A rental firm places welding robots with structural-steel shops for one contract at a time. Its customers weld plates, stiffeners and cleats to girders that lie on trestles. They need a rail-mounted robot whose arm hangs upside down over the work. One long side of the work must stay open for the crane.

The units get hard use. Operators change weekly, spatter and grinding dust lie everywhere, and the robot runs two shifts at 5 to 40 °C. Several times a year it is taken apart, packed in a 20-foot container and set up on another concrete floor, where it must line up again without machining.

The maker builds special machinery. It has sheet-metal, machining, welding, painting and assembly shops, and regular suppliers of forgings, castings, mouldings, extrusions, gears, springs, printed parts, heat treatment and electronics.

| Need | Target or limit |
|---|---|
| Volume | 100 a year |
| Girder length | 11 m |
| Seams | 0.8 to 3.0 m from the track's edge, 0.7 to 1.5 m above the floor, tool laid over 45° to either side |
| Speed along / across the work | 0.5 / 0.15 m/s |
| Load on the tool flange (ISO 9409-1-50-4-M6) | 6 kg |
| Repeatability at the wire | ±0.5 mm |
| Floor taken by the machine | 14 x 1.5 m, may be drilled for anchors |
| Crane hooks pass at | 5 m |
| Longest packed piece | 5.9 m |
| Heaviest lift when erecting | 1,000 kg |
| Wire | 250 kg drums, 520 mm across, 800 mm high |
| Supply | 400 V three-phase, 500 A welding source, air at 6 bar |
| Safety | ISO 10218-1 |

---

**Reaching both sides of a girder**

The lowest seam, 0.7 m up, is the hardest. With the tool laid over 45°, the wrist centre stands 0.55 m beside and above the seam, at 1.25 m. I hang the arm's shoulder axis at 2.43 m. With links of 790 mm and 1,022 mm (1,000 along, 210 offset), the wrist then reaches √(1.81² − 1.18²) + 0.19 = 1.56 m from the arm's vertical axis.

| Choice | Taken | Rejected, and why |
|---|---|---|
| Spanning the work | Column and boom on one track, so the work's far side stays open for the crane | Portal: its second rail falls outside the 1.5 m strip |
| Moving across | 2.1 m slide under the boom | Fixed arm: the far edge needs it at least 2.48 m from the track's centre, the near edge at most 2.30 m |
| Height | Fixed | Vertical ram: more mass at the boom's end, for heights the arm already covers |
| Track, 12.15 m | Modules of 3.45, 5.25 and 3.45 m | Two halves: 6.08 m each, too long for the container |
| Wire drum | Rides on the column | Drum at the track's end: the conduit would have to follow 10 m of travel |

That makes eight axes: X along the track, Y along the boom, and J1 to J6 in the arm.

**A 20 kN m tipping moment on a narrow track**

About 2,350 kg travels (estimate). With the slide fully out, 360 kg hangs 3.0 m from the track's centre. With the boom and the stretched arm the moment is about 20 kN m. Over the 664 mm gauge, the near rail carries 11.5 + 30 = 42 kN down and the far rail is pulled up with 19 kN. So the carriage runs on size 45 profile rails with six flanged blocks, which also hold upward.

The machine would tip without anchors: 2,350 kg × 0.43 m beyond the near levelling screws exceeds the 2,000 kg track × 0.44 m. Each of the 34 feet has one M20 levelling screw between two M16 anchors. With the track's weight left out, the far anchors hold 2,350 kg × 9.81 × 0.43 m ÷ 0.88 m = 11 kN; whether they can must be worked out for each floor.

**Sag as the slide moves out**

The boom is a 360 mm square box with 8 mm walls and a 20 mm sole, I = 316 × 10⁶ mm⁴. The slide bends it by 3,530 N × 2,595³ / 3EI = 0.3 mm. The 340 x 550 mm column, which the slide's weight also bends, adds about 0.6 mm. This repeats, so calibration can remove it.

**Torque and force, axis by axis**

| Axis | Needed | Rated | Drive |
|---|---|---|---|
| X | 2,350 kg × 1 m/s² + friction ≈ 2.7 kN | 3.2 kN | 2 kW, 25:1, rack |
| Y | 360 kg × 1 m/s² + chain and friction ≈ 0.6 kN | 3.2 kN | 1.3 kW, 40:1, same pinion and rack |
| J1 | 136 kg m² × 5 rad/s² = 680 N m | 950 | 3 kW, spur pair, hollow cycloidal, 130:1 |
| J2 | 82 kg m × 9.81 = 800 N m | 1,000 | 3 kW, cycloidal, 141:1 |
| J3 | 25 kg m × 9.81 = 245 N m | 410 | 1.3 kW, cycloidal, 126:1 |
| J4 | 6 kg × 0.32 m × 9.81 = 19 N m | 54 | 400 W, spur pair, hollow strain wave, 77:1 |
| J5 | 6 kg × 0.31 m × 9.81 = 18 N m | 28 | 150 W, belt, strain wave, 100:1 |
| J6 | 6 kg × 0.07 m × 9.81 = 4 N m | 21 | 150 W, belt, bevel pair, strain wave, 75:1 |

Link masses are estimates. The travel pinion's pitch radius is 45 mm, so 0.5 m/s turns the X motor at 2,650 rpm and 0.15 m/s turns the Y motor at 1,270 rpm. The reducers' own main bearings carry the links; a thin-section bearing supports the wrist's far side. Every motor has a spring-applied brake.

**What each family is made of**

| Pieces | Material | Process, and what it asks |
|---|---|---|
| Track beams, covers, troughs | S235 | Laser and fold: one thickness, open sections |
| Rail seats, rack ledges | S355 | Sawn flat bar, welded, then ground |
| Carriage, column, boom, slide | S355 | Laser-cut plate, the boom's sides folded and the slide's riser sawn from tube, all welded; block seats milled and boom rail strips ground afterwards |
| Tow frame | S235 | Hollow section, mitred and welded |
| Arm base, turret | Ductile iron | Sand cast; J2 does not lift them |
| Upper arm, elbow, forearm | A356 | Sand cast, 1.5° draft; light, since J2 lifts them |
| J4 gear case, wrist housing | 6061-T6 | Milled from block |
| Pinions and wheels | 16MnCr5 | Hobbed, case-hardened; bore or seat ground last |
| Belt and motor covers | PA12 | Printed: 100 a year pays for no mould |
| Torch bracket | 6061-T6 | Laser-cut plate and sawn tube; torch clamp milled from bar |

The main bought parts are rails, blocks, racks, motors, reducers, energy chains, the bevel pair and the welding equipment.

**Keeping cables out of the spatter**

A gliding chain runs in a trough behind the far beam. The trunks then climb inside the column, where two clamps bear their weight, pass through the boom and a second chain, and come down a hollow tow frame on the slide. Power and signals plug into the arm's base. The arm's harness runs through hollow J1, the upper arm and J4. The welding lead and hoses also pass J1, then hang in a loop to the feeder on the elbow. The wire conduit runs outside, through two eyes and a spring balancer.

Folded covers shield the outer half of each track rail from above, and the blocks have scrapers. A pump greases the six track blocks, and a dispenser on the slide the boom's blocks and racks.

**Setting up, and setting up again**

1. Dowel and bolt the modules, level and anchor them, then fit rails and racks.
2. Run the carriage on from the end; fit stops and covers.
3. Bolt on the column. Fit the slide to the boom at floor level, change its grease cartridge and lift both on.
4. Lift the arm until its two dowels enter the slide, and tighten eight M16 screws.
5. Add chain, drum, torch and feeder; test brakes, stops and limits; calibrate.

The rails lie against rows of dowels, so they return to their line without machining; how closely, on another floor, is to be measured. Bolting on the boom and the arm and fitting the boom's chain mean work at 2.9 to 3.8 m. That fall hazard is open until the set-up plan includes a work platform. Hatches in carriage and column reach the cables.

**Check against the brief**

| Target | Verdict |
|---|---|
| 100 a year | Processes chosen for it; not costed |
| 11 m girder, seams 0.8 to 3.0 m out | Reach met: 10.37 m of travel; 3.5 m out at the girder's ends. At the near edge the wrist centre stays 0.35 m off the column's fittings; whether the torch cable's loop clears them there is to be tested |
| Seam height | The wrist reaches both heights, and the shoulder casting hangs 0.8 m above the highest seam; clearance of elbow, feeder and torch cable over the work: to be tested |
| 0.5 / 0.15 m/s | Met, within the motors' rated speed |
| 6 kg | J4 to J6 hold 6 kg within their rated torque. The tool weighs about 5 kg; whether its share of the torch cable stays under 1 kg is to be tested |
| ±0.5 mm | To be tested |
| 14 x 1.5 m | Met: about 12.5 x 1.3 m, arm folded |
| Hooks at 5 m | Steelwork and chain 3.85 m; the conduit's arch, about 4.1 m in mid-travel, rises as the slide comes in: to be tested |
| 5.9 m packed | Met: 5.28 m, the middle module over its dowels. Whether all pieces fit one container: packing plan to be drawn |
| 1,000 kg lift | Met by estimate: boom with slide about 730 kg; to be weighed |
| Wire drum | Met: shelf 680 mm across; 262 kg × 9.81 × 0.455 m = 1.2 kN m pulls each upper M10 screw with 5.4 kN, and its proof load is over 30 kN |
| 400 V, 500 A, air | Connections provided; heating of the 95 mm² welding lead at 500 A: to be tested |
| ISO 10218-1 | Not met until tested: every axis has a brake, but only X and Y have hard stops. Plain limits in the controller are not enough for J1 to J3. A hard stop on J1 would have to take up 136 kg m² × (3.54 rad/s)² ÷ 2 = 850 J, and cost some swing. So J1 to J3 get safety-rated limits, with the dearer controller and the safety-rated encoders that these need; how far each axis runs on past its limit is to be measured. J4 to J6 keep plain limits. The two-channel stop is in the cabinet: to be tested |
| Two shifts, dust, heat | To be tested |

Weak spots:

- Four of the eight track rails bridge the module joints, and so do some racks. They must come off at each move.
- At top speed the arm's motors exceed their 3,000 rpm rating; J6 needs 480°/s ÷ 6 × 75 = 6,000 rpm. That is for moves between seams, and heating is to be tested. Unless the supplier confirms these speeds, the controller must hold the motors to 3,000 rpm, and so J6 to 240°/s.
- The wire conduit has many bends, so feeding must be proved.
- The track's racks are greased by hand.
- J5 also turns the J6 drive, which the controller must correct.

Greasing the boom's blocks and racks by hand would mean a climb to 3.2 m and a possible fall, which I do not accept. So a battery-driven dispenser rides on the slide. It feeds the four blocks and a brush whose bristles reach 3 mm into the pinion's teeth, which carry the grease to the racks. The 250 cm³ cartridge gives each of the five outlets 250 ÷ 5 ÷ 52 = 1 cm³ a week for a year, and is changed at each move, while the boom is at floor level. Whether that is enough for the racks is to be tested.

design.py (build123d, millimetres) builds the pieces and their assembly, and ends with product, the parts list, where each made piece names the folder of its shop programs. Its other words: bodies: what moves as one, the first standing still; joins: how the copies of a body hold; joints: a tree, each at 0 in the pose drawn; stops: copies that meet at the end of a range; couples: gears, screws, belts and cables; cables: drawn only; order: each copy with the way it comes from, and how far; show: about six seconds of the product at work; stands: false if it is held, hung or bolted down; mounted: what a wall, door or bench holds; yearly: how many are made in a year; spec: the ratings, loads, sizes and flows of such a product; drives: what moves each axis; tools: tool points with their payload. Part 1 of 6:

FILE: design.py
"""Eight-axis cantilever welding robot: floor track, carriage, column, boom, cross slide and an inverted six-axis arm."""

import math
from bisect import bisect
from collections import namedtuple
from functools import cache
from itertools import accumulate

from build123d import *


# ---- Track. X runs along it; the column's centre is the origin.
TRACK_MID = -2700
END_MODULE, MID_MODULE = 3450, 5250
FOOT_PITCH, FOOT_PAIRS = 750, 17
FOOT_W, FOOT_IN, FOOT_OUT, FOOT_T, JACK_OUT = 120, 55, 160, 20, 108
FOOT_Z, FLOOR_PAD, ANCHORS, JACK_L, JACK_NOSE = 10, (60, 8), (-40, 40), 50, (12, 4)
BEAM_Z = FOOT_Z + FOOT_T
GAUGE = 664
BEAM_W, BEAM_H, BEAM_T, BEAM_R = 120, 105, 6, 8
HAND_HOLE_L, HAND_HOLE_H, HAND_HOLE_IN, HAND_HOLE_Z = 140, 40, 98, 46
JOINT_T, JOINT_BOLTS, JOINT_PIN_Z, FRAME_DOWEL = 15, (-25, 25), 75, (10, 30)
SEAT_W, SEAT_T = 130, 25
SEAT_TOP = BEAM_Z + BEAM_H + SEAT_T
CROSS_W, CROSS_H, CROSS_T = 80, 50, 6
CROSS_TOP = BEAM_Z + CROSS_H
COVER_T, COVER_LOW, COVER_TOP, COVER_LIP = 3, 102, 255, 68
COVER_SCREW_IN, COVER_SCREW_PITCH = 225, 600
SHEET = 2
TROUGH_L, TROUGH_END_L, TROUGH_W, TROUGH_H, TROUGH_T, TROUGH_SCREW = 2250, 450, 180, 115, 3, 40  # behind the far beam
TROUGH_BRACKET_W, TROUGH_BRACKET_Y, TROUGH_BRACKET_T, TRACK_EARTH_Y = 60, (474, 712), 8, 700
GLIDE_BAR, GLIDE_SCREWS, GLIDE_SLOT = (25, 20), (-1050, -350, 350, 1050), 14
CHAIN_FOOT, FEED_AT, FEED_PLATE, FEED_SCREWS = FOOT_PITCH, (900, 35), (170, 32), [(-103, 0), (103, 0)]  # the floor chain's fixed end and its feed, from the track's middle
DECK_W, DECK_T, DECK_Y, DECK_SHORT = 178, 6, 181, 50
DRIP_TRAY_Y, DRIP_TRAY_SCREWS = (-240, 90), (-170, 20)
X_STOP_AT, X_STOP, X_BUFFER, X_BUFFER_Z = 5680, (80, 64, 78), (44, 100, 10), 64

# ---- Profile rails and flanged blocks to ISO 12090-1, sizes 45 and 35
Guide = namedtuple("Guide", "w h pitch count end screw sink total wide long flange across along bolt")
X_GUIDE = Guide(45, 38, 105, 27, 52.5, 12, 17, 60, 120, 140, 22, 100, 80, 12)
Y_GUIDE = Guide(34, 29, 80, 35, 20, 8, 12, 48, 100, 112, 18, 82, 62, 10)
X_BLOCKS, Y_BLOCKS, Y_GAUGE, Y_RAIL_MID = (-310, 5, 320), (-130, 130), 210, -1850
BLOCK_SEAT, BOOM_SEAT, SKIM = 5, 0.5, 0.4  # taken off after welding: milled for the blocks, ground for rails and racks on the boom and on the track
RAIL_PINS, RAIL_PIN_OUT = (-1100, -370, 370, 1100), 6  # each rail is pushed against a row of dowels

# ---- Racks, pinions and planetary gearboxes
Gear = namedtuple("Gear", "module teeth face bore hub_d hub_l")
TRAVEL_PINION = Gear(3, 30, 28, 32, 60, 14)
SHRINK, END_WASHER, END_RECESS = 0.04, (13, 40, 3), (44, 11)  # the pinion is shrunk on, which holds 750 N m, and keyed, and shut in by a washer
RACK, RACK_LINE, RACK_HOLE, RACK_SINK, RACK_TEETH, RACK_SCREWS = 29, 26, 9, 9, 106, 8
RACK_DOWEL, RACK_DOWEL_END, RACK_DOWEL_IN = (8, 40), 35, 15
TOOTH = math.pi * TRAVEL_PINION.module
RACK_L = RACK_TEETH * TOOTH
PINION_R = TRAVEL_PINION.module * TRAVEL_PINION.teeth / 2
BACKLASH = 0.2
LEDGE_W, LEDGE_H, LEDGE_TOP = 20, 35, 174
LEDGE_Y = -(GAUGE - SEAT_W - LEDGE_W) / 2
X_PINION = (575, LEDGE_Y - RACK_HOLE + RACK_LINE + PINION_R)
X_RACKS, X_RACK_START = 11, X_PINION[0] - 893 * TOOTH
GEARBOX_W, GEARBOX_L, GEARBOX_PILOT, GEARBOX_PCD, GEARBOX_FLANGE, GEARBOX_NOSE = 120, 125, 110, 140, 12, 21

# ---- Carriage
PLATE = 25
CAR_X, CAR_W, CAR_BOX_W, CAR_WALL, CAR_TOP = (-390, 400), 680, 656, 15, 410
SOLE_Z, SOLE_W, SOLE_TONGUE = SEAT_TOP + X_GUIDE.total - BLOCK_SEAT, 786, (-292, -36)
SOLE_TOP = SOLE_Z + PLATE
CAR_WALL_H = CAR_TOP - PLATE - SOLE_TOP
HOOD_X, HOOD_Y, HOOD_TOP, HOOD_SCREWS = (406, 750), (-350, -70), 562, (450, 578, 706)
DRIVE_PORT, DRIVE_PORT_D = (-200, 70), 40
X_SWITCHES = [(-10, -250), (722, -250)]  # each opens as it passes its end of the rack, 55 before the buffer
GREASE_HOLES = [(x + 25, y) for x in X_BLOCKS for y in (-255, 255)]
FLOOR_CHAIN_Y, FLOOR_CHAIN_W, FLOOR_CHAIN_H, FLOOR_CHAIN_R = 595, 160, 50, 250
FLOOR_CHAIN_END, FLOOR_CHAIN_TAIL, FLOOR_CHAIN_RAMP = 130, 300, (110, 550)
FLOOR_CHAIN_ROOM = 60  # from the chain's bend to the trough's end, with the carriage at its left buffers
CHAIN_ARM_T, CHAIN_ARM_H, CHAIN_ARM_W, CHAIN_PAD, CHAIN_PAD_SCREWS = 10, 90, 140, (90, 104), [(x, z) for x in (-28, 28) for z in (-35, 35)]
CAR_HATCH, CAR_HATCH_Z, CAR_HATCHES, CAR_INLET, HATCH_LAP = (160, 70), 320, (-275, -40), 280, 20  # hand holes and cable inlet in the back wall
KEY_HOLE = 28  # for a socket on the blocks' inner bolts

# ---- Column and boom
COL_W, COL_D, COL_T, COL_FLANGE = 340, 550, 10, 610
COL_FOOT, BOOM_Z = CAR_TOP + PLATE, 3230
COL_H = BOOM_Z - PLATE - COL_FOOT
COL_BOLTS = [(x, y) for x in (-225, 225) for y in range(-290, 291, 116)]
COL_DOWELS = [(-275, -200), (275, 200)]
COL_DIAPHRAGMS = [COL_FOOT + k * COL_H / 5 for k in range(1, 5)]
COL_HATCH, COL_HATCHES = (160, 260), (720, 1200, 2860)  # hand holes in the back wall
CABLE_CLAMP, CABLE_CLAMP_SCREWS = (50, 270, 30), [(0, -120), (0, 120)]
NAME_PLATE, NAME_PLATE_Z, NAME_PLATE_SCREWS = (310, 76), 1813, [(-135, 0), (135, 0)]
HEAD_W, HEAD_D = 520, 820
HEAD_BOLTS = [(x, s * y) for x in (-222, 222) for s in (-1, 1) for y in (70, 180, 370)]
CABLE_WAY, RIB_T, GUSSET_T = 200, 8, 15
BOOM_W, BOOM_T, BOOM_R, BOOM_SOLE, BOOM_TIP, BOOM_REAR = 360, 8, 18, 20, -3250, 400
BOOM_H, Y_RAIL_Z = BOOM_W - BOOM_SOLE, BOOM_Z + BOOM_SEAT
BOOM_PORT, BOOM_PORT_D = (-385, 3430), 130
GUARD_Y, GUARD_LOW, GUARD_LIP = (BOOM_TIP, -450), 3123, 50
GUARD_SCREWS = range(-3150, -500, 520)
Y_STOP, Y_BUFFER, Y_BUFFER_Z, Y_STOP_X, Y_STOPS = (25, 90, 80), (36, 25, 8), 60, -35, (-3220, -440)
TRAY_X, TRAY_Y, TRAY_Z, TRAY_H, TRAY_BACK = (-460, -230), (-3135, -912), 3278, 84, 176
TRAY_ARMS, TRAY_ARM_T, TRAY_SCREWS, TRAY_PORT, TRAY_SLOT = (-2810, -2060, -1310), 20, (-440, -414), (-1012, 3314), (140, 32)
CHAIN_X, CHAIN_H, CHAIN_TOP, CHAIN_BEND, CHAIN_END, CHAIN_FIX = (-400, -255), 60, 3830, -1812, -930, -1120

# ---- Slide
ARM_Y, ARM_Z = -1685, 2860
SLIDE_TOP, SLIDE_W, SLIDE_Y = Y_RAIL_Z - Y_GUIDE.total + BLOCK_SEAT, 320, (-190, 440)
SLIDE_Z = SLIDE_TOP - PLATE
Y_PINION = (-19, 330)
Y_RACK_START = ARM_Y + Y_PINION[1] + 91 * TOOTH
Y_SWITCHES = [(36, 5), (36, 420)]
SWITCH_L, SWITCH_GAP = 55, 2
DISPENSER_AT, DISPENSER_SCREWS, DISPENSER_T = (-25, 3085), (-39.5, 39.5), 6  # on the riser's right wall
BOOM_GREASE_HOLES, BRUSH_AT, BRUSH_STEM = [(x, y) for x in (-40, 40) for y in (-90, 90)], (Y_PINION[0], Y_PINION[1] - 65), 10  # the bristles reach 3 past the pinion's tips, into its teeth
X_SWITCH_Z, Y_SWITCH_Z = LEDGE_TOP + RACK + SWITCH_GAP, Y_RAIL_Z - RACK - SWITCH_GAP
RISER_W, RISER_T, ADAPTER_W, RISER_PORT_Z, RISER_PORT_D = 250, 10, 320, 82, 50
ADAPTER_T, ADAPTER_WAY, ARM_DOWELS = PLATE - 2, 220, [(-150, 0), (150, 0)]
RISER_Z = ARM_Z + ADAPTER_T
ARM_BOLTS = [p for a in (-143, 143) for b in (-85, 85) for p in ((a, b), (b, a))]
Y_HOOD_Y, Y_HOOD_Z, Y_HOOD_SCREWS = (80, 460), (2834, 3150), [(92, 2990), (92, 3100)]
TOW_X, TOW_TOP, TOW_D, TOW_W, TOW_ARM_H, TOW_T = -635, 3800, 100, 80, 120, 4
TOW_PLATE_T, TOW_GUSSET_T, TOW_BAR_X = 10, 6, -440
TOW_SCREWS = [(y, z) for y in (-62, 62) for z in (-30, 45)]
TOW_OUTLET = (TOW_W / 2, -14)  # under the post, for the two trunks that plug into the arm
OUTRIGGER_X, OUTRIGGER_Z, OUTRIGGER_W, EYE_IN, OUTRIGGER_SCREW_X = -1120, 3390, 40, 22, -685

# ---- Fittings on the column
DRUM_X, DRUM_Z, DRUM_D, DRUM_H, DRUM_HOOD_H = -625, 1035, 520, 800, 305
SHELF_D, SHELF_T, SHELF_W, SHELF_LOW, SHELF_REACH = 680, 10, 400, 855, 750
SHELF_SCREWS = [(y, z) for y in (-150, 150) for z in (885, 955)]
POST_W, POST_T, POST_H, HOOP_D, HOOP_Z = 50, 8, 240, 10, 1250
WIRE_GUIDES = [(-COL_W / 2, -40, 2875), (-BOOM_W / 2, -85, 3500)]
GUIDE_OUT, GUIDE_UP, GUIDE_D, GUIDE_T, GUIDE_SCREWS = 145, 170, 20, 6, (-38, 38)
GUIDE_RUN, GUIDE_BEND, GUIDE_R, GUIDE_TAIL = (160, -310), 138, 45, 240
GUIDE_EYE, GUIDE_EYE_OUT, GUIDE_ARM_PEG, GUIDE_TAIL_PEG, BALANCER_EYE = (16, 3), 34, 45, 100, (0, -42, -282)
PUMP_AT, PUMP_SCREWS, DISTRIBUTOR_AT, DISTRIBUTOR_SCREWS = (42, 1300), (-62, 62), (-60, 1165), (-28, 28)
SPARE_SCREWS = [(DISTRIBUTOR_AT[0], z) for z in (1025, 1275)]
CLEANER_Y, CLEANER_Z, CLEANER_REACH, CLEANER_ARM_H, CLEANER_ARM_W = -40, 1120, 285, 135, 120
CLEANER_ARM_SCREWS = [(y, z) for y in (-80, 80) for z in (-105, -30)]
CLEANER_SCREWS = [(x, 0) for x in (70, 160)]
BOX_AT, BOX_SCREWS = (20, 735), [(y, z) for y in (-90, 90) for z in (-115, 115)]
COLUMN_EARTH, BASE_EARTH, LUG_T, LUG_L, LUG_EYE = (20, 550), (20, 58), 2, 16, 3

# ---- Arm. Its pieces are drawn as seen from the side: x forward, y up, z toward the upper arm.
J2_OUT, J2_DOWN, UPPER_ARM, ELBOW_OFFSET, FOREARM, FLANGE_OUT = 190, 430, 790, 210, 1000, 85
J2_POSE, J3_POSE, J5_POSE = -19.5, 19.5, 90
DRAFT = 1.5
BASE_R, BASE_H, BASE_WALL, BASE_RING, BASE_MOUTH = 186, 245, 10, 32, 280
BASE_FLOOR, BASE_BACK, BASE_BOX_W, BASE_BOX_Y = (-185, -165), -372, 190, (-160, -14)
SPOT_FACE = (18, 1)  # for an M10 head, to DIN 974
BASE_SPOT = (-228, -178, BASE_BOX_W / 2)
BASE_SCREW = (*BASE_SPOT[:2], BASE_SPOT[2] - SPOT_FACE[1])  # shuts the thread for a transport bracket
PANEL_T, PANEL_Y, PANEL_SCREWS = 4, -87, [(u, v) for u in (-80, 80) for v in (-55, 55)]
SOCKET_AT, SOCKET_CUT, SOCKET_H, HOOD_L = (17, -28), (82, 35), 28, 85  # heavy-duty connector, size 16 B
SOCKET_SCREWS = [(u, v) for u in (-51.5, 51.5) for v in (-16, 16)]
SIGNAL_AT, SIGNAL_CUT, SIGNAL_PCD, SIGNAL_THREAD, SIGNAL_PLUG_L = (-57, -28), 20, 32, (23, 14, 22), 60  # M23 round connector; thread: size, from, to
ENCODER_PLUG_PITCH, ENCODER_PLUG_Y, TRUNK_PLUG, SENSOR_PLUG, BATTERY_PLUG = 14.5, -12, (-4, 11), (22, 0), (35, 11)
BATTERY, BATTERY_AT, BATTERY_SCREWS = (56, 18, 34), (0, 2), [(-15, 0), (15, 0)]
BOARD, BOARD_AT, BOARD_HOLE, BOARD_POSTS = (110, 36, 1.6), 31, 3.2, [(u, v) for u in (-50, 50) for v in (-13, 13)]
TURRET_R, TURRET_TOP, TURRET_FLOOR, TURRET_LOW = 178, -248, -292, -310
SHOULDER_R, SHOULDER_Z = 130, (38, 128)
ARM_FACE, ARM_MID, ARM_WELL, ARM_WALL, SPIGOT = 135, 165, 170, 11, 4
ARM_ROWS = [(-120, -112, 128, 136, 234, 4, ARM_MID), (70, -102, 128, 136, 236, 4, ARM_MID), (150, -88, 122, 136, 236, 4, ARM_MID), (280, -80, 94, 136, 233, 4, ARM_MID),
            (480, -80, 60, 136, 226, 4, ARM_MID), (660, -72, 62, 136, 218, 4, ARM_MID), (740, -76, 72, 136, 215, 4, ARM_MID), (868, -78, 78, 136, 214, 4, ARM_MID)]
ARM_ROOM_END, ARM_BOSS_D = 715, 24
ARM_PLUGS, ARM_PLUG_D = [(130, 30, 220), (700, -2, 202)], 36
ARM_PORTS, ARM_PORT_D = [(235, 12), (540, -8)], 54
ELBOW_OUTLINE = [(0, 0, 85), (40, -120, 54), (112, -222, 52), (186, -245, 22), (120, -74, 88)]
ELBOW_POD = [(104, -205, 46), (186, -243, 21), (186, -172, 21)]
ELBOW_Z, ELBOW_FRONT, ELBOW_WALL, BARREL_R = (-12, 128), 200, 10, 89
ELBOW_PORT, ELBOW_PORT_ANGLE, ELBOW_PORT_D = (92, 47, 26), 60, 44
ELBOW_HOLES = [(104, 8), (4, -96), (160, -95)]  # they hold the casting on the mill, and are then tapped for the feeder's posts
FEEDER, FEEDER_AT, FEEDER_SCREWS = (190, 140, 110), (195, -180), [(x, y) for x in (-65, 65) for y in (-40, 40)]  # on the elbow's far side
FEEDER_POST, FEEDER_PLATE_T, WIRE_LINE, FEEDER_NOSE = (10, 20, 85), 6, (-45, 58), 25
MOTOR_COVER_R, MOTOR_COVER_TIP, MOTOR_COVER_L, MOTOR_COVER_PCD = 72, 65, 77, 155
GEAR_CASE_L, POD_W, POD_Z = 92, 96, 140
GEAR_CASE_SCREWS = [(80 * math.sin(math.radians(a)), 80 * math.cos(math.radians(a))) for a in (-150, -90, 90, 150)] + [(-38, 119), (38, 119)]
GEAR_CASE_DOWELS = [(-69, -40), (69, -40)]
FOREARM_ROOT = ELBOW_FRONT + GEAR_CASE_L + 2 - FOREARM
TRUNK_ROWS = [(-716, -66, 66, -66, 66, 2, 0), (-680, -66, 66, -66, 66, 2, 0), (-610, -61, 61, -61, 61, 2, 0), (-520, -53, 53, -53, 53, 2, 0), (-440, -54, 52, -53, 53, 2, 0),
              (-380, -66, 51, -61, 60, 2.6, 0), (-330, -89, 44, -68, 68, 4, 0), (-290, -95, 20, -68, 68, 4, 0), (-255, -95, -12, -68, 68, 4, 0), (-212, -92, -26, -66, 66, 4, 0)]
BORE_ROWS = [(-740, -33, 33, -33, 33, 2, 0), (-680, -33, 33, -33, 33, 2, 0), (-630, -51, 51, -51, 51, 2, 0), (-520, -43, 43, -43, 43, 2, 0), (-440, -44, 42, -42, 42, 2, 0),
             (-385, -44, 40, -40, 40, 2, 0), (-335, -22, 30, -32, 32, 2.4, 0), (-190, -18, 30, -30, 30, 2.4, 0)]
NEAR_BEAM_ROWS = [(-425, -32, 14, 10, 42, 3, 26), (-375, -68, 18, 24, 76, 3, 50), (-325, -93, 6, 40, 95, 4, 70), (-270, -98, -12, 46, 96, 4, 72), (-200, -93, -15, 46, 96, 4, 72),
                  (-140, -85, -4, 46, 96, 4, 72), (-85, -72, 14, 46, 96, 4, 72), (-45, -61, 38, 46, 96, 4, 72), (56, -56, 56, 46, 96, 4, 72)]
FAR_BEAM_ROWS = [(-425, -20, 24, -42, -10, 3, -26), (-378, -52, 40, -76, -24, 3, -50), (-330, -86, 36, -95, -40, 4, -70), (-285, -97, 0, -96, -46, 4, -72), (-232, -96, -22, -96, -46, 4, -72),
                 (-188, -69, -22, -96, -46, 4, -72), (-135, -54, -10, -96, -46, 4, -72), (-85, -46, 10, -96, -46, 4, -72), (-45, -47, 34, -96, -46, 4, -72), (48, -48, 48, -96, -46, 4, -72)]
FORK_IN, FORK_MID, BELT_FLOOR, BELT_FACE, BELT_COVER_FROM, BELT_COVER_POSTS, BELT_COVER_SEAT = 45, 72, 60, 82, -375, (-190, -75), 88
BELT_COVER_NEST = {1: 38, -1: 41}  # the covers lie along the diagonal of the printer's bed
BELT_COVER_NOSE = {1: [(-330, 24), (-358, -4, 20), (-358, -58, 60), (-325, -110)],
                   -1: [(-330, 50), (-361, 20, 25), (-361, -40, 80), (-325, -110)]}  # it ends 2 thick, for a feather edge would not print
J5_MOTOR, J6_MOTOR = (-300, -56), (-252, -60)
MOTOR_PLATE_T, MOTOR_PLATE_SCREWS = 4, [(-30, -13), (-30, 13), (30, 0)]
PULLEY_TEETH, PULLEY_D, PULLEY_Z, PULLEY_L, BELT_W, SHAFT_FLAT = 22, 20.2, 66, 14, 9, 3.5  # HTD 3M
WRIST_R, WRIST_HALF, WRIST_TOP = 42, 43, 48
TRUNNION_D, TRUNNION_PILOT, TRUNNION_IN, TRUNNION_PCD, FORK_BEARING = 55, 34, 28, 44, (55, 72, 9)
PINION_BEARING = (10, 19, 5)
FLANGE_D, FLANGE_T, FLANGE_PCD, FLANGE_RECESS, FLANGE_PIN = 63, 12, 50, (31.5, 6), (6, 16)  # ISO 9409-1-50-4-M6
LINER_D, LINER_BORE, LINER_L, LINER_SEAL = 16, 12, 121, (16, 24, 5)

# ---- Servo motors: frame, length, pilot, bolt circle, screw, shaft, shaft length, key, encoder length
Servo = namedtuple("Servo", "frame length pilot pcd screw shaft reach key cap")
SERVO_3KW = Servo(130, 200, 110, 145, 8, 22, 44, 6, 30)
SERVO_2KW = Servo(130, 152, 110, 145, 8, 22, 44, 6, 30)
SERVO_1KW = Servo(100, 130, 95, 115, 6, 19, 40, 6, 63)
SERVO_400W = Servo(60, 105, 50, 70, 4, 14, 30, 5, 20)
SERVO_150W = Servo(40, 84, 30, 46, 3, 8, 20, 0, 16)

# ---- Reducers: outside, pilot, case screws (circle, count, size), output, output screws; heights above the case's seat: rear, flange, output face
Reducer = namedtuple("Reducer", "d pilot case_screws out_d out_screws rear flange face")
J1_REDUCER = Reducer(250, 200, (230, 10, 10), 186, (156, 9, 12), -10, 33, 63)
J2_REDUCER = Reducer(189, 160, (175, 16, 8), 150, (110, 8, 12), -30, 25, 50)
J3_REDUCER = Reducer(159, 132, (147, 16, 6), 118, (84, 8, 10), -25, 22, 40)
J4_REDUCER = Reducer(142, 122, (132, 6, 5), 116, (100, 8, 5), -8, 28, 34)
J5_REDUCER = Reducer(90, 74, (82, 8, 3), 68, (54, 6, 4), -10, 6, -15)
J6_REDUCER = Reducer(80, 62, (72, 6, 3), 56, (42, 8, 4), -12, 8, 25)
J1_PINION, J1_WHEEL, J1_MOTOR_ANGLE = Gear(2, 22, 20, 22, 38, 15), Gear(2, 78, 18, 64, 100, 7), 75
J4_PINION, J4_WHEEL = Gear(1.5, 28, 14, 14, 30, 12), Gear(1.5, 72, 12, 33, 60, 16)
J1_INPUT, J4_INPUT, J4_BORE = (90, 77, 5), (45, 40.5, 3), 36  # outside, screw circle, screw
SUN_D, J6_INPUT = 36, (25, 19)
J1_INPUT_SPAN, J4_INPUT_SPAN, J6_INPUT_SPAN = (-14, 55), (-17, 30), (-37.8, 24)
J1_TUBE, J4_TUBE = (60, 54, 150), (30, 26, 112)
J2_MOTOR_Z, J3_MOTOR_Z = 35, 48
CABLE_BUSH, ELBOW_BUSH = (46, ARM_PORT_D + 0.4, 10), (36, ELBOW_PORT_D + 0.4, 10)
FACE_SEALS = {"J1": 104, "J2": 50, "J3": 50, "J4": 80}  # bores of the O-rings in the output faces
JOINT_DOWEL, DOWEL_IN = (8, 24), 10
DIAMOND_LAND, DIAMOND_ANGLE, DIAMOND_GRIP = 2, 60, 0.01  # of the pins that clock the links and the gear case; the shank is m6
THRUST_RING_T = 6
GREASE_PLUG, GREASE_THREAD = (10, 8), 11  # DIN 906 M10x1
ZERO_HOLE = (4, 6)  # one on each side of a joint; at its zero a gauge fits pins in both, at J6 in the flange's dowel hole

# ---- Tool
BRACKET_X, BRACKET_W, BRACKET_FOOT, CHEEK_T = (-72, 63), 128, 10, 6
BRACKET_SCREWS, BRACKET_HEAD, BRACKET_HEAD_W, BRACKET_HEAD_SCREW = (-58, -5, 48), (30, 366), 70, 30
SENSOR_SCREWS = [(-52, 10), (-52, 40)]
CRASH_D, CRASH_L, TORCH_Z, TORCH_D, CLAMP_W, CLAMP_H, CLAMP_SCREW = 77, 40, 150, 44, 75, 45, 30
TORCH_Y, TORCH_BEND, TORCH_TIP = (226, 428, 650), 36, 105
SLEEVE_D, SLEEVE_L = 48, 55  # insulates the torch from the robot
CENTRING_SEAT, FLANGE_BUSH = 25, (4, LINER_BORE + 0.4, 8)

FIT = 0.04  # play of a pilot in its seat, taken off the pilot
GRIP = 0.04  # interference of a pressed tube or ring
LEAD = 0.4  # lead-in chamfer
SEAL_LEAD, GLAND_LEAD, SEAL_LEAD_ANGLE = 2, 1, 20  # lead-ins that an O-ring passes, on pilots and on the trunnion's shallow gland
SEAL_SLOPE = math.tan(math.radians(SEAL_LEAD_ANGLE))
BOND, BEARING_GRIP = 0.03, 0.01  # a bearing's outer ring has play for retaining compound; its inner ring is tight
PITCH = {3: 0.5, 4: 0.7, 5: 0.8, 6: 1, 8: 1.25, 10: 1.5, 12: 1.75, 16: 2, 20: 2.5}
CLEAR = {3: 3.4, 4: 4.5, 5: 5.5, 6: 6.6, 8: 9, 10: 11, 12: 13.5, 16: 17.5, 20: 22}
HEAD = {3: 5.5, 4: 7, 5: 8.5, 6: 10, 8: 13, 10: 16, 12: 18, 16: 24, 20: 30}
XP, XN, YP, YN, ZP, ZN = (1, 0, 0), (-1, 0, 0), (0, 1, 0), (0, -1, 0), (0, 0, 1), (0, 0, -1)
SIDES = (-1, 1)
CUT, KEEP = Mode.SUBTRACT, Mode.INTERSECT
STANDING, HANGING = (Align.CENTER, Align.CENTER, Align.MIN), (Align.CENTER, Align.CENTER, Align.MAX)


# ======== Sketches and features


def ring(d, count, first=None):
    """Points on a bolt circle; they straddle the x axis unless the first angle is given."""
    first = 180 / count if first is None else first
    return [(d / 2 * math.cos(a), d / 2 * math.sin(a)) for a in (math.radians(first + k * 360 / count) for k in range(count))]


def row(count, pitch):
    return [(k - (count - 1) / 2) * pitch for k in range(count)]


def frame(at, way, across=None):
    """A place whose z axis points along way."""
    return Plane(origin=at, z_dir=way, x_dir=across or (YP if abs(way[0]) == 1 else ZP if way[0] else XP)).location


def outline(*corners):
    """A face through corners (x, y) or (x, y, radius)."""
    ends, edges = [], []
    for before, here, after in zip(corners[-1:] + corners[:-1], corners, corners[1:] + corners[:1]):
        p = Vector(*here[:2])
        a, b = (Vector(*before[:2]) - p).normalized(), (Vector(*after[:2]) - p).normalized()
        r, half = here[2] if len(here) > 2 else 0, math.acos(max(-1, min(1, a.dot(b)))) / 2
        ends.append((p + a * (r / math.tan(half)), p + (a + b).normalized() * (r / math.sin(half) - r), p + b * (r / math.tan(half))) if r else (p,))
    for here, after in zip(ends, ends[1:] + ends[:1]):
        if len(here) > 1:
            edges.append(Edge.make_three_point_arc(*here))
        if (after[0] - here[-1]).length > 1e-6:
            edges.append(Edge.make_line(here[-1], after[0]))
    return Face(Wire(edges))


def rect(x, y, r=0):
    return outline((x[0], y[0], r), (x[1], y[0], r), (x[1], y[1], r), (x[0], y[1], r))


def both(size, middle=0):
    return middle - size / 2, middle + size / 2


def wrap(circles, grow=0):
    """The face inside a band drawn round circles (x, y, radius), listed anticlockwise."""
    circles = [(Vector(x, y), r + grow) for x, y, r in circles]
    pairs = list(zip(circles, circles[1:] + circles[:1]))
    normals = [math.atan2((q - p).Y, (q - p).X) - math.acos((r - s) / (q - p).length) for (p, r), (q, s) in pairs]
    edges = []
    for ((p, r), (q, s)), come, go in zip(pairs, normals[-1:] + normals[:-1], normals):
        first, middle, last = (Vector(math.cos(a), math.sin(a)) for a in (come, come + (go - come) % math.tau / 2, go))
        edges += [Edge.make_three_point_arc(p + first * r, p + middle * r, p + last * r), Edge.make_line(p + last * r, q + last * s)]
    return Face(Wire(edges))


def folded(path, t, r=None):
    """The section of sheet t thick that lies left of path, with inside bend radius r."""
    r, points = r or t, [Vector(*p) for p in path]
    ways = [(b - a).normalized() for a, b in zip(points, points[1:])]
    right, left = [], []
    for p, a, b in zip(points, ways[:1] + ways, ways + ways[-1:]):
        turn, q = a.cross(b).Z, p + Vector(-(a + b).Y, (a + b).X) * (t / (1 + a.dot(b)))
        radii = (0, 0) if abs(turn) < 1e-9 else (r + t, r) if turn > 0 else (r, r + t)
        right.append((p.X, p.Y, radii[0]))
        left.append((q.X, q.Y, radii[1]))
    return outline(*right, *left[::-1])


def involute_teeth(gear):
    """Spur teeth, 20 degrees, the first one on the x axis."""
    pitch = gear.module * gear.teeth / 2
    base, tip, root = pitch * math.cos(math.radians(20)), pitch + gear.module, pitch - 1.25 * gear.module
    unwound = lambda r: math.tan(a := math.acos(min(base / r, 1))) - a
    half = lambda r: (math.pi * gear.module / 2 - BACKLASH / 2) / (2 * pitch) + unwound(pitch) - unwound(r)
    at = lambda k, side, r: Vector(r, 0).rotate(Axis.Z, math.degrees(math.tau * k / gear.teeth + side * half(r)))
    start, edges = max(base, root), []
    radii = [start + (tip - start) * f for f in (0, 0.1, 0.3, 0.6, 1)]
    for k in range(gear.teeth):
        edges += [Edge.make_spline([at(k, side, r) for r in radii]) for side in SIDES]
        edges += [Edge.make_line(at(k, side, root), at(k, side, start)) for side in SIDES if start > root]
        edges += [Edge.make_three_point_arc(at(k, -1, tip), at(k, 0, tip), at(k, 1, tip)), Edge.make_three_point_arc(at(k, 1, root), at(k + 0.5, 0, root), at(k + 1, -1, root))]
    return Face(Wire(edges))


def pad(face, span, plane=Plane.XY, mode=Mode.ADD):
    """Extrudes a face drawn on plane between two heights."""
    extrude(plane.offset(min(span)) * face, amount=abs(span[1] - span[0]), dir=plane.z_dir, mode=mode)


def block(x, y, z, r=0, mode=Mode.ADD):
    pad(rect(x, y, r), z, mode=mode)


def rod(at, way, d, length, mode=Mode.ADD):
    with Locations(frame(at, way)):
        Cylinder(d / 2, length, align=STANDING, mode=mode)


def turned(*profile, at=Location(), mode=Mode.ADD):
    """Revolves a profile of (radius, height) about the z axis of at."""
    revolve(at * (Plane.XZ * outline(*profile)), Axis.Z.located(at), mode=mode)


def holes(way, points, d, depth):
    """Holes into a face that looks along way."""
    with Locations(*[frame(p, way) for p in points]):
        Cylinder(d / 2, depth, align=HANGING, mode=CUT)


def blind_taps(way, points, size, depth):
    """Tapped holes, drilled three pitches deeper than the thread."""
    holes(way, points, size, depth)
    holes(way, points, size - PITCH[size], depth + 3 * PITCH[size])


def blind_reams(way, points, d, depth):
    """Dowel holes, drilled 1 deeper than they are reamed."""
    holes(way, points, d, depth)
    holes(way, points, d - 0.2, depth + 1)


def drilling(at, way, d, depth):
    """A blind hole with the drill's point."""
    turned((0, 0), (d / 2, 0), (d / 2, -depth), (0, -depth - 0.3 * d), at=frame(at, way), mode=CUT)


def seal_lead_in(way, at, d, length=SEAL_LEAD):
    """Flares the mouth of a bore, so that it closes an O-ring in without shaving it."""
    turned((0, 0), (d / 2 + length * SEAL_SLOPE, 0), (d / 2, -length), (0, -length), at=frame(at, way), mode=CUT)


def grease_ports(ports):
    """ports: (mouth, the way it looks, depth)"""
    for at, way, depth in ports:
        holes(way, [at], GREASE_PLUG[0], GREASE_THREAD)
        drilling(at, way, GREASE_PLUG[0] - 1, depth)


def zero_holes(spots):
    for at, way in spots:
        drilling(at, way, *ZERO_HOLE)


def on_z(points, z):
    return [(x, y, z) for x, y in points]


def on_y(points, y):
    return [(x, y, z) for x, z in points]


def on_x(points, x):
    return [(x, y, z) for y, z in points]


def about(centre, points):
    return [(centre[0] + u, centre[1] + v) for u, v in points]


def box_tube(w, h, wall, span, plane=Plane.XY):
    """Rectangular hollow section to EN 10219."""
    pad(rect(both(w), both(h), 2 * wall), span, plane)
    pad(rect(both(w - 2 * wall), both(h - 2 * wall), wall), span, plane, CUT)


def drafted(face, z0, z1, edge=0):
    """A solid that narrows by the draft from z0 to z1, where its edge is rounded."""
    with BuildPart() as solid:
        extrude(Plane.XY.offset(z0) * (face if face.normal_at().Z * (z1 - z0) > 0 else -face), amount=abs(z1 - z0), taper=DRAFT)
        if edge:
            fillet(solid.edges().group_by(Axis.Z)[-1 if z1 > z0 else 0], edge)
    return solid.part


def station(x, y0, y1, z0, z1, n, mid, slope):
    """The outline across X at x: y0 to y1 wide at height mid, z0 to z1 high. n: 2 an ellipse, 3 full, 6 nearly square; (above, below) if they differ. Both halves lean in from mid by slope, the draft."""
    y, half, edges = (y0 + y1) / 2, (y1 - y0) / 2, []
    for high, power in zip((z1 - mid, z0 - mid), n if isinstance(n, tuple) else (n, n)):
        lean = min(slope * abs(high), 0.6 * half)
        turns = [k * math.pi / 400 for k in range(401)]
        rise = [abs(math.sin(t)) ** (2 / power) if 0 < k < 400 else 0 for k, t in enumerate(turns)]
        fine = [Vector(x, y + (half - lean * r) * math.copysign(abs(math.cos(t)) ** (2 / power), math.cos(t)), mid + high * r) for t, r in zip(turns, rise)]
        run = [0, *accumulate((b - a).length for a, b in zip(fine, fine[1:]))]
        spots = [(bisect(run, s := run[-1] * k / 12) - 1, s) for k in range(1, 12)]
        points = [fine[0], *(fine[i] + (fine[i + 1] - fine[i]) * ((s - run[i]) / (run[i + 1] - run[i])) for i, s in spots), fine[-1]]
        ways = [Vector(0, -lean, way * high).normalized() * (run[-1] / 12) for way in (1, -1)]
        edges.append(Edge.make_spline(points, ways, parameters=list(range(13)), scale=False))
    return Wire(edges)


def rounded(s, depth, how):
    """Rows that close the end s over depth: a "dome", a barrel about "y" or "z" (which narrows at its tip, for draft), or "flat" with an edge of that radius."""
    x, y0, y1, z0, z1, n, mid = s
    y, out = (y0 + y1) / 2, []
    for f in (0.12, 0.2, 0.3, 0.4, 0.5, 0.6, 0.7, 0.8, 0.87, 0.93, 0.97, 0.99, 1):
        fy, fz = {"dome": (f, f), "y": (1, f), "z": (f, 1 - (1 - f) ** 4 * 1.3), "flat": (1, 1)}[how]
        edge = abs(depth) * (1 - f) * (how == "flat")
        out.append((x + depth * (1 - math.sqrt(1 - f * f)), y + (y0 - y) * fy + edge, y + (y1 - y) * fy - edge, mid + (z0 - mid) * fz + edge, mid + (z1 - mid) * fz - edge, n, mid))
    return out


def even(rows):
    """Rows at even steps, on curves that pass through the given ones and never overshoot them: a loft through uneven sections bulges."""
    flat = [(*r[:5], *(r[5] if isinstance(r[5], tuple) else (r[5], r[5])), r[6]) for r in rows]
    steps = [math.hypot(b[0] - a[0], max(abs(v - u) for u, v in zip(a[1:5], b[1:5]))) for a, b in zip(flat, flat[1:])]
    rates = [[(v - u) / h for u, v in zip(a, b)] for a, b, h in zip(flat, flat[1:], steps)]
    slopes = [rates[0], *([2 * p * q / (p + q) if p * q > 0 else 0 for p, q in zip(a, b)] for a, b in zip(rates, rates[1:])), rates[-1]]
    out, count = [], min(max(round(sum(steps) / 15), 20), 40)
    for i in range(count):
        s, k = i * sum(steps) / (count - 1), 0
        while k < len(steps) - 1 and s > steps[k]:
            s, k = s - steps[k], k + 1
        t, h = s / steps[k], steps[k]
        r = [(1 + 2 * t) * (1 - t) ** 2 * a + t * (1 - t) ** 2 * h * p + t * t * (3 - 2 * t) * b + t * t * (t - 1) * h * q for a, b, p, q in zip(flat[k], flat[k + 1], slopes[k], slopes[k + 1])]
        out.append((*r[:5], (r[5], r[6]), r[7]))
    return out


def sculpted(rows, start=None, end=None):
    """A smooth solid along X through rows (x, y0, y1, z0, z1, n, mid). start, end: (depth, "dome", "y", "z" or "flat") closes that end; None cuts it square."""
    rows = (rounded(rows[0], *start) if start else rows[:1]) + rows[1:-1] + (rounded(rows[-1], -end[0], end[1])[::-1] if end else rows[-1:])
    rows = even(rows)
    near = [(rows[max(k - 1, 0)], rows[min(k + 1, len(rows) - 1)]) for k in range(len(rows))]
    steep = [min(math.hypot(1, max(abs(b[1] - a[1]), abs(b[2] - a[2])) / (b[0] - a[0])), 4) for a, b in near]
    return Solid.make_loft([station(*r, math.tan(math.radians(DRAFT)) * s) for r, s in zip(rows, steep)])


# ======== Track

RAIL_L = X_GUIDE.count * X_GUIDE.pitch
RAIL_HOLES = row(4 * X_GUIDE.count, X_GUIDE.pitch)
END_MID = (MID_MODULE + END_MODULE) / 2
FEET = row(FOOT_PAIRS, FOOT_PITCH)
TROUGHS = row(5, TROUGH_L)
TROUGH_END_MID = TROUGHS[-1] + (TROUGH_L + TROUGH_END_L) / 2
X_RACK_HOLES = [X_RACK_START + (k + 0.5) * RACK_L / RACK_SCREWS for k in range(X_RACKS * RACK_SCREWS)]
X_RACK_PINS = [X_RACK_START + k * RACK_L + x for k in range(X_RACKS) for x in (RACK_DOWEL_END, RACK_L - RACK_DOWEL_END)]
X_RAIL_PINS, X_RAIL_PIN_Y = [mid + x for mid in row(4, RAIL_L) for x in RAIL_PINS], (X_GUIDE.w + JOINT_DOWEL[0]) / 2
X_RANGE = [TRACK_MID - X_STOP_AT + X_BUFFER[1] - CAR_X[0] + COVER_T, TRACK_MID + X_STOP_AT - X_BUFFER[1] - CAR_X[1]]
TROUGH_LEFT = TRACK_MID - TROUGH_END_MID - TROUGH_END_L / 2
FLOOR_CHAIN_BEND = TROUGH_LEFT + FLOOR_CHAIN_ROOM + FLOOR_CHAIN_H / 2 + FLOOR_CHAIN_R - X_RANGE[0] / 2  # the bend's centre, which travels half as far as the carriage
FLOOR_RUN = FOOT_Z + FEED_AT[1]  # the middle of the floor chain's lower run
GLIDE_RUN, GLIDE_BAR_Z = FLOOR_RUN + FLOOR_CHAIN_H + 1, FEED_AT[1] + (FLOOR_CHAIN_H - GLIDE_BAR[1]) / 2


def within(places, middle, length):
    """Those of the places along the track that fall on one module, measured from its middle."""
    return [x - middle for x in places if abs(x - middle) < length / 2]


def cover_screws(length):
    return row((length - 2 * COVER_SCREW_IN) // COVER_SCREW_PITCH + 1, COVER_SCREW_PITCH)


def track_beam(length, jointed_ends):
    """A folded channel, closed to a box by the rail seat; the joint bolts are reached through its hand holes."""
    w = BEAM_W / 2
    with BuildPart() as beam:
        pad(folded([(-w, BEAM_H), (-w, 0), (w, 0), (w, BEAM_H)], BEAM_T, BEAM_R), both(length), Plane.YZ)
        with BuildSketch(Plane.XZ), Locations(*[(end * (length / 2 - HAND_HOLE_IN), HAND_HOLE_Z) for end in jointed_ends]):
            SlotOverall(HAND_HOLE_L, HAND_HOLE_H)
        extrude(amount=w, both=True, mode=CUT)
    return beam.part


def make_end_beam():
    return track_beam(END_MODULE, [-1])


def make_middle_beam():
    return track_beam(MID_MODULE, SIDES)


def make_joint_plate():
    w = BEAM_W / 2 - BEAM_T
    with BuildPart() as plate:
        pad(outline((-w, BEAM_T, BEAM_R), (w, BEAM_T, BEAM_R), (w, BEAM_H), (-w, BEAM_H)), (0, JOINT_T))
        holes(ZP, [(x, HAND_HOLE_Z, JOINT_T) for x in JOINT_BOLTS], CLEAR[12], JOINT_T)
        holes(ZP, [(0, JOINT_PIN_Z, JOINT_T)], FRAME_DOWEL[0], JOINT_T)
    return plate.part


def rail_seat(middle, length):
    stop_holes = [X_STOP_AT + X_STOP[0] / 2 + x for x, _ in X_STOP_SCREWS]
    with BuildPart() as seat:
        Box(length, SEAT_W, SEAT_T, align=HANGING)
        holes(ZP, [(x, 0, 0) for x in within(RAIL_HOLES + stop_holes, middle, length)], X_GUIDE.screw, SEAT_T)
        holes(ZP, [(x, X_RAIL_PIN_Y, 0) for x in within(X_RAIL_PINS, middle, length)], JOINT_DOWEL[0], SEAT_T)
        for side in SIDES:
            blind_taps((0, side, 0), [(x, side * SEAT_W / 2, -SEAT_T / 2) for x in cover_screws(length)], 6, 12)
    return seat.part


def make_end_seat():
    return rail_seat(END_MID, END_MODULE)


def make_middle_seat():
    return rail_seat(0, MID_MODULE)


def rack_ledge(middle, length):
    with BuildPart() as ledge:
        Box(length, LEDGE_W, LEDGE_H - SKIM, align=HANGING)
        blind_taps(ZP, [(x, 0, 0) for x in within(X_RACK_HOLES, TRACK_MID + middle, length)], 8, 18)
        holes(ZP, [(x, 0, 0) for x in within(X_RACK_PINS, TRACK_MID + middle, length)], RACK_DOWEL[0], LEDGE_H)
    return ledge.part


def make_left_ledge():
    return rack_ledge(-END_MID, END_MODULE)


def make_middle_ledge():
    return rack_ledge(0, MID_MODULE)


def make_right_ledge():
    return rack_ledge(END_MID, END_MODULE)


def make_cross_member():
    with BuildPart() as member:
        box_tube(CROSS_W, CROSS_H, CROSS_T, both(GAUGE - BEAM_W), Plane.XZ)
        holes(ZP, [(0, y, CROSS_H / 2) for y in (*DRIP_TRAY_SCREWS, DECK_Y)], 6, CROSS_T)
    return member.part


def make_foot():
    """Tapped for the levelling screw, with a floor anchor on each side of it."""
    with BuildPart() as foot:
        block(both(FOOT_W), (-FOOT_IN, FOOT_OUT), (0, FOOT_T), 6)
        holes(ZP, [(0, JACK_OUT, FOOT_T)], 20, FOOT_T)
        holes(ZP, [(x, JACK_OUT, FOOT_T) for x in ANCHORS], CLEAR[16], FOOT_T)
    return foot.part


def make_levelling_screw():
    with BuildPart() as screw:
        add(make_hex_bolt(20, JACK_L))
        rod((0, 0, -JACK_L), ZN, *JACK_NOSE)
    return screw.part


def make_floor_pad():
    """Clips on the levelling screw's nose, and spreads its 25 kN to 9 MPa on the floor."""
    with BuildPart() as disc:
        Cylinder(FLOOR_PAD[0] / 2, FLOOR_PAD[1], align=STANDING)
        holes(ZP, [(0, 0, FLOOR_PAD[1])], *JACK_NOSE)
    return disc.part


def make_trough_bracket():
    with BuildPart() as bracket:
        block(both(TROUGH_BRACKET_W), TROUGH_BRACKET_Y, (-TROUGH_BRACKET_T, 0), 4)
        holes(ZP, [(0, y, 0) for y in (*both(2 * TROUGH_SCREW, FLOOR_CHAIN_Y), TRACK_EARTH_Y)], 6, TROUGH_BRACKET_T)
    return bracket.part


def rail_cover(length):
    with BuildPart() as cover:
        pad(folded([(COVER_T, COVER_LOW - SEAT_TOP), (COVER_T, COVER_TOP - SEAT_TOP), (COVER_T - COVER_LIP, COVER_TOP - SEAT_TOP)], COVER_T), both(length), Plane.YZ)
        holes(YP, [(x, COVER_T, -SEAT_T / 2) for x in cover_screws(length)], CLEAR[6], COVER_T)
    return cover.part


def make_end_cover():
    return rail_cover(END_MODULE)


def make_middle_cover():
    return rail_cover(MID_MODULE)


def trough(middle, length):
    """Its walls keep the floor chain's upper run on the lower one."""
    w = TROUGH_W / 2
    with BuildPart() as tray:
        pad(folded([(-w, TROUGH_H), (-w, 0), (w, 0), (w, TROUGH_H)], TROUGH_T), both(length), Plane.YZ)
        holes(ZP, [(x, side * TROUGH_SCREW, TROUGH_T) for x in within(FEET, middle, length) for side in SIDES], CLEAR[6], TROUGH_T)
    return tray.part


def make_end_trough():
    return trough(TROUGH_END_MID, TROUGH_END_L)


def make_trough():
    """Its slots take up the scatter of the glide bars' holes, and the bars' growth in the warm."""
    with BuildPart() as tray:
        add(trough(0, TROUGH_L))
        with BuildSketch(Plane.XZ), Locations(*[(x, GLIDE_BAR_Z) for x in GLIDE_SCREWS]):
            SlotOverall(GLIDE_SLOT, CLEAR[6])
        extrude(amount=TROUGH_W / 2, both=True, mode=CUT)
    return tray.part


def make_glide_bar():
    """Carries the floor chain's upper run beyond the fixed end."""
    with BuildPart() as bar:
        block(both(TROUGH_L - 4), (-GLIDE_BAR[0], 0), both(GLIDE_BAR[1]))
        holes(YP, [(x, 0, 0) for x in GLIDE_SCREWS], 6, 18)
    return bar.part


def make_feed_trough():
    with BuildPart() as tray:
        add(trough(0, TROUGH_L))
        pad(rect(both(FEED_PLATE[0] + 1, FEED_AT[0]), both(FEED_PLATE[1] + 1, FEED_AT[1]), 3), (-TROUGH_W / 2, 0), Plane.XZ, CUT)
        holes(YP, on_y(about(FEED_AT, FEED_SCREWS), TROUGH_W / 2), CLEAR[6], TROUGH_T)
    return tray.part


def make_deck():
    with BuildPart() as deck:
        block((-END_MODULE / 2, END_MODULE / 2 - DECK_SHORT), both(DECK_W), (0, DECK_T), 3)
        holes(ZP, [(x, 0, DECK_T) for x in within(FEET, END_MID, END_MODULE)], CLEAR[6], DECK_T)
    return deck.part


def drip_tray(middle, length):
    """Catches the grease from rack and pinion."""
    with BuildPart() as tray:
        block(both(length), both(DRIP_TRAY_Y[1] - DRIP_TRAY_Y[0]), (0, COVER_T), 3)
        holes(ZP, [(x, y - sum(DRIP_TRAY_Y) / 2, COVER_T) for x in within(FEET, middle, length) for y in DRIP_TRAY_SCREWS], CLEAR[6], COVER_T)
    return tray.part


def make_end_drip_tray():
    return drip_tray(END_MID, END_MODULE)


def make_middle_drip_tray():
    return drip_tray(0, MID_MODULE)


X_STOP_SCREWS, Y_STOP_SCREWS = [(-2, 0), (24, 0)], [(0, -30), (0, 30)]


def end_stop(size, screws, screw, buffer, buffer_z):
    with BuildPart() as stop:
        Box(*size, align=STANDING)
        holes(ZP, on_z(screws, size[2]), CLEAR[screw], size[2])
        blind_taps(XN, [(-size[0] / 2, 0, buffer_z)], buffer[2], 15)
    return stop.part


def make_track_stop():
    return end_stop(X_STOP, X_STOP_SCREWS, 12, X_BUFFER, X_BUFFER_Z)


def make_boom_stop():
    return end_stop(Y_STOP, Y_STOP_SCREWS, 10, Y_BUFFER, Y_BUFFER_Z)


def make_buffer(d, length, stud):
    with BuildPart() as buffer:
        turned((0, -12), (stud / 2, -12), (stud / 2, 0), (d / 2, 0), (d / 2, length, 5), (0, length))
    return buffer.part


def make_rail(g):
    w, waist = g.w / 2, g.w / 2 - 5
    side = [(w, 0), (w, 0.25 * g.h), (waist, 0.4 * g.h), (waist, 0.6 * g.h), (w, 0.75 * g.h), (w, g.h)]
    with BuildPart() as rail:
        pad(outline(*side, *[(-y, z) for y, z in side[::-1]]), both((g.count - 1) * g.pitch + 2 * g.end), Plane.YZ)
        tops = [(x, 0, g.h) for x in row(g.count, g.pitch)]
        holes(ZP, tops, CLEAR[g.screw], g.h)
        holes(ZP, tops, HEAD[g.screw] + 2, g.sink)
    return rail.part


def block_holes(g):
    return [(x, y) for x in both(g.along) for y in both(g.across)]

def make_guide_block(g):
    w, waist = g.w / 2 + FIT, g.w / 2 - 5 + FIT
    side = [(w, 0), (w, 0.25 * g.h + FIT), (waist, 0.4 * g.h + FIT), (waist, 0.6 * g.h - FIT), (w, 0.75 * g.h - FIT), (w, g.h + FIT)]
    with BuildPart() as runner:
        block(both(g.long), both(g.across - HEAD[g.bolt] - 2), (0.3 * g.h, g.total - 1))
        block(both(g.along + 2 * g.bolt + 2), both(g.wide), (g.total - g.flange, g.total))
        pad(outline(*side, *[(-y, z) for y, z in side[::-1]]), both(g.long), Plane.YZ, CUT)
        holes(ZP, on_z(block_holes(g), g.total), g.bolt, g.flange)
    return runner.part


def rack_holes(teeth):
    return [(k + 0.5) * RACK_L / RACK_SCREWS for k in range(RACK_SCREWS * teeth // RACK_TEETH)]


def rack_pins(teeth):
    return [(x, RACK_HOLE - RACK_LINE) for x in (RACK_DOWEL_END, teeth * TOOTH - RACK_DOWEL_END)]


def make_rack(teeth):
    """It starts and ends in a gap, so that lengths butt; the pitch line is the x axis."""
    m, lean = TRAVEL_PINION.module, math.tan(math.radians(20))
    flank = [(TOOTH / 4 - BACKLASH / 4 - y * lean, y) for y in (m, -1.25 * m)]
    crest = [((k + 0.5) * TOOTH + side * x, y) for k in range(teeth) for side in SIDES for x, y in flank[::side]]
    with BuildPart() as rack:
        pad(outline((0, -RACK_LINE), (0, -1.25 * m), *crest, (teeth * TOOTH, -1.25 * m), (teeth * TOOTH, -RACK_LINE)), (0, RACK))
        tops = [(x, RACK_HOLE - RACK_LINE, RACK) for x in rack_holes(teeth)]
        holes(ZP, tops, CLEAR[8], RACK)
        holes(ZP, tops, HEAD[8] + 2, RACK_SINK)
        holes(ZP, on_z(rack_pins(teeth), RACK), RACK_DOWEL[0], RACK)
    return rack.part


def make_connector_box():
    """Where the controller, the power source and the shop's air plug in; its gland plate looks into the trough."""
    with BuildPart() as box:
        block(both(240), (0, 120), both(56), 6)
        pad(rect(both(FEED_PLATE[0]), both(FEED_PLATE[1]), 3), (0, TROUGH_T), Plane.XZ)
        for y in row(3, 36):
            rod((120, 60 + y, 0), XP, 30, 25)
        holes(YN, on_y(FEED_SCREWS, 0), 6, 12)
    return box.part


def chain_bed(length, width, height, screws, floor=0):
    """The lower run of an energy chain; floor lifts its cross bars over screw heads."""
    w = width / 2 + 3.5
    with BuildPart() as run:
        block((0, length), (-w, w), (floor, floor + 2))
        for side in SIDES:
            block((0, length), both(3, side * (w - 1.5)), (0, height))
        block((-40, 0), (min(-w, screws[0][1] - 10), w), (0, 2))
        holes(ZP, on_z(screws, 2), CLEAR[6], 2)
    return run.part


def chain_loop(path, width, height, radius):
    """The bend and the upper run of an energy chain, along a path of (x, z); they travel as one band"""
    points = [Vector(*p) for p in path]
    ways = [(b - a).normalized() for a, b in zip(points, points[1:])]

    def edge(off):
        return [(*tuple(p + Vector(-(a + b).Y, (a + b).X) * (off / (1 + a.dot(b))))[:2], 0 if a == b else radius - off * math.copysign(1, a.cross(b).Z))
                for p, a, b in zip(points, ways[:1] + ways, ways + ways[-1:])]

    with BuildPart() as loop:
        for inset, mode in ((0, Mode.ADD), (3, CUT)):
            pad(outline(*edge(inset - height / 2), *edge(height / 2 - inset)[::-1]), both(width - 2 * inset), Plane.XZ, mode)
    return loop.part


FLOOR_CHAIN_PATH = [*about((FLOOR_CHAIN_BEND, FLOOR_RUN), [(FLOOR_CHAIN_TAIL, 0), (-FLOOR_CHAIN_R, 0), (-FLOOR_CHAIN_R, 2 * FLOOR_CHAIN_R), (FLOOR_CHAIN_RAMP[0], 2 * FLOOR_CHAIN_R)]),
                    (FLOOR_CHAIN_BEND + FLOOR_CHAIN_RAMP[1], GLIDE_RUN), (FLOOR_CHAIN_END, GLIDE_RUN)]
CHAIN_RISE, CHAIN_W, CHAIN_MID = CHAIN_TOP - (TRAY_Z + TROUGH_T + 3), CHAIN_X[1] - CHAIN_X[0], sum(CHAIN_X) / 2
FLOOR_CHAIN_SCREWS = [(y, GLIDE_RUN + 48) for y in both(100)]
CHAIN_SCREWS = [(CHAIN_END - 9, CHAIN_TOP - z) for z in (24, 50)]


def make_floor_chain_bed():
    return chain_bed(TRACK_MID + CHAIN_FOOT - 20 - FLOOR_CHAIN_BEND, FLOOR_CHAIN_W, GLIDE_BAR_Z + GLIDE_BAR[1] / 2 - TROUGH_T, [(-20, side * TROUGH_SCREW) for side in SIDES], 4)


def make_floor_chain_loop():
    """Its moving end is lowered, so that the upper run glides in the trough."""
    top = GLIDE_RUN + FLOOR_CHAIN_H / 2
    with BuildPart() as chain:
        add(chain_loop(FLOOR_CHAIN_PATH, FLOOR_CHAIN_W, FLOOR_CHAIN_H, FLOOR_CHAIN_R))
        block((FLOOR_CHAIN_END - 18, FLOOR_CHAIN_END), both(CHAIN_ARM_W), (top - 1, top + 40))
        holes(XP, on_x(FLOOR_CHAIN_SCREWS, FLOOR_CHAIN_END), 8, 18)
    return chain.part


def make_boom_chain_bed():
    return chain_bed(CHAIN_FIX - CHAIN_BEND, CHAIN_W, CHAIN_H, [(-20, x - CHAIN_MID) for x in TRAY_SCREWS])


def make_boom_chain_loop():
    top, end, r = CHAIN_RISE / 2, CHAIN_BEND - CHAIN_END, (CHAIN_RISE - CHAIN_H) / 2
    web = TOW_BAR_X + COVER_T - CHAIN_MID
    with BuildPart() as chain:
        add(chain_loop([(-20, -r), (r, -r), (r, r), (end, r)], CHAIN_W, CHAIN_H, r))
        block((end, end + 18), (web, CHAIN_W / 2), (top - CHAIN_H, top - 8))
        block((end, end + 18), both(CHAIN_W), (top - 8, top + 18))
        block((end + 18, end + 170), (-CHAIN_W / 2, 0), (top - CHAIN_H, top - 3), mode=CUT)
        holes(YN, [(CHAIN_BEND - y, web, top + z - CHAIN_TOP) for y, z in CHAIN_SCREWS], 6, 16)
    return chain.part


# ======== Carriage

X_BLOCK_HOLES = [p for x in X_BLOCKS for y in both(GAUGE) for p in about((x, y), block_holes(X_GUIDE))]
KEY_HOLES = [(x, y) for x, y in X_BLOCK_HOLES if abs(y) < GAUGE / 2]


def block_seats(g, gauge, width):
    """Across a plate, from shoulder to edge: the first row of blocks bears on its shoulder, and the second is tightened as it finds its rail."""
    return [(side * ((gauge - g.wide) / 2 - play), side * width / 2) for side, play in zip(SIDES, (0, 1))]


def hatch(size, at, t):
    pad(rect(both(size[0], at[0]), both(size[1], at[1]), 20), both(t), mode=CUT)


def hatch_screws(size):
    return [(u, v) for u in both(size[0] + HATCH_LAP) for v in both(size[1])]


def hatch_cover(size):
    with BuildPart() as cover:
        block(both(size[0] + 2 * HATCH_LAP), both(size[1] + 2 * HATCH_LAP), (0, COVER_T), 10)
        holes(ZN, on_z(hatch_screws(size), 0), CLEAR[6], COVER_T)
    return cover.part


def make_carriage_sole():
    (left, right), w = CAR_X, SOLE_W / 2
    with BuildPart() as sole:
        pad(outline((left, -w), (right, -w), (right, SOLE_TONGUE[0], 5), (HOOD_X[1], SOLE_TONGUE[0]), (HOOD_X[1], SOLE_TONGUE[1]), (right, SOLE_TONGUE[1], 15), (right, w), (left, w)), (0, PLATE))
        for seat in block_seats(X_GUIDE, GAUGE, SOLE_W):
            block((left, HOOD_X[1]), seat, (0, BLOCK_SEAT), mode=CUT)
        holes(ZP, on_z(X_BLOCK_HOLES, PLATE), CLEAR[X_GUIDE.bolt], PLATE)
        holes(ZP, [(*X_PINION, PLATE)], GEARBOX_PILOT + 0.6, PLATE)  # the play lets the mesh be set
        holes(ZP, on_z(about(X_PINION, ring(GEARBOX_PCD, 4)), PLATE), 8, PLATE)
        holes(ZP, on_z(X_SWITCHES, PLATE), 12, PLATE)
        holes(ZP, on_z(GREASE_HOLES, PLATE), CLEAR[6], PLATE)
        holes(ZP, on_z(FLOOR_CHAIN_SCREWS + [(x, HOOD_Y[1] + 20) for x in HOOD_SCREWS], PLATE), 6, PLATE)
    return sole.part


def make_carriage_side():
    with BuildPart() as side:
        block(CAR_X, (0, CAR_WALL_H), both(CAR_WALL))
    return side.part


def make_carriage_back():
    high = CAR_HATCH_Z - SOLE_TOP
    with BuildPart() as back:
        add(make_carriage_side())
        for x in (*CAR_HATCHES, CAR_INLET):
            hatch(CAR_HATCH, (x, high), CAR_WALL)
        holes(ZP, on_z([p for x in CAR_HATCHES for p in about((x, high), hatch_screws(CAR_HATCH))], CAR_WALL / 2), 6, CAR_WALL)
        holes(ZP, on_z(about((FLOOR_CHAIN_END + CHAIN_ARM_T / 2, high), CHAIN_PAD_SCREWS), CAR_WALL / 2), 8, CAR_WALL)
    return back.part


def make_carriage_hatch():
    return hatch_cover(CAR_HATCH)


def make_chain_pad():
    with BuildPart() as plate:
        block(both(CHAIN_PAD[0]), both(CHAIN_PAD[1]), (0, CHAIN_ARM_T), 5)
        holes(ZN, on_z(CHAIN_PAD_SCREWS, 0), CLEAR[8], CHAIN_ARM_T)
    return plate.part
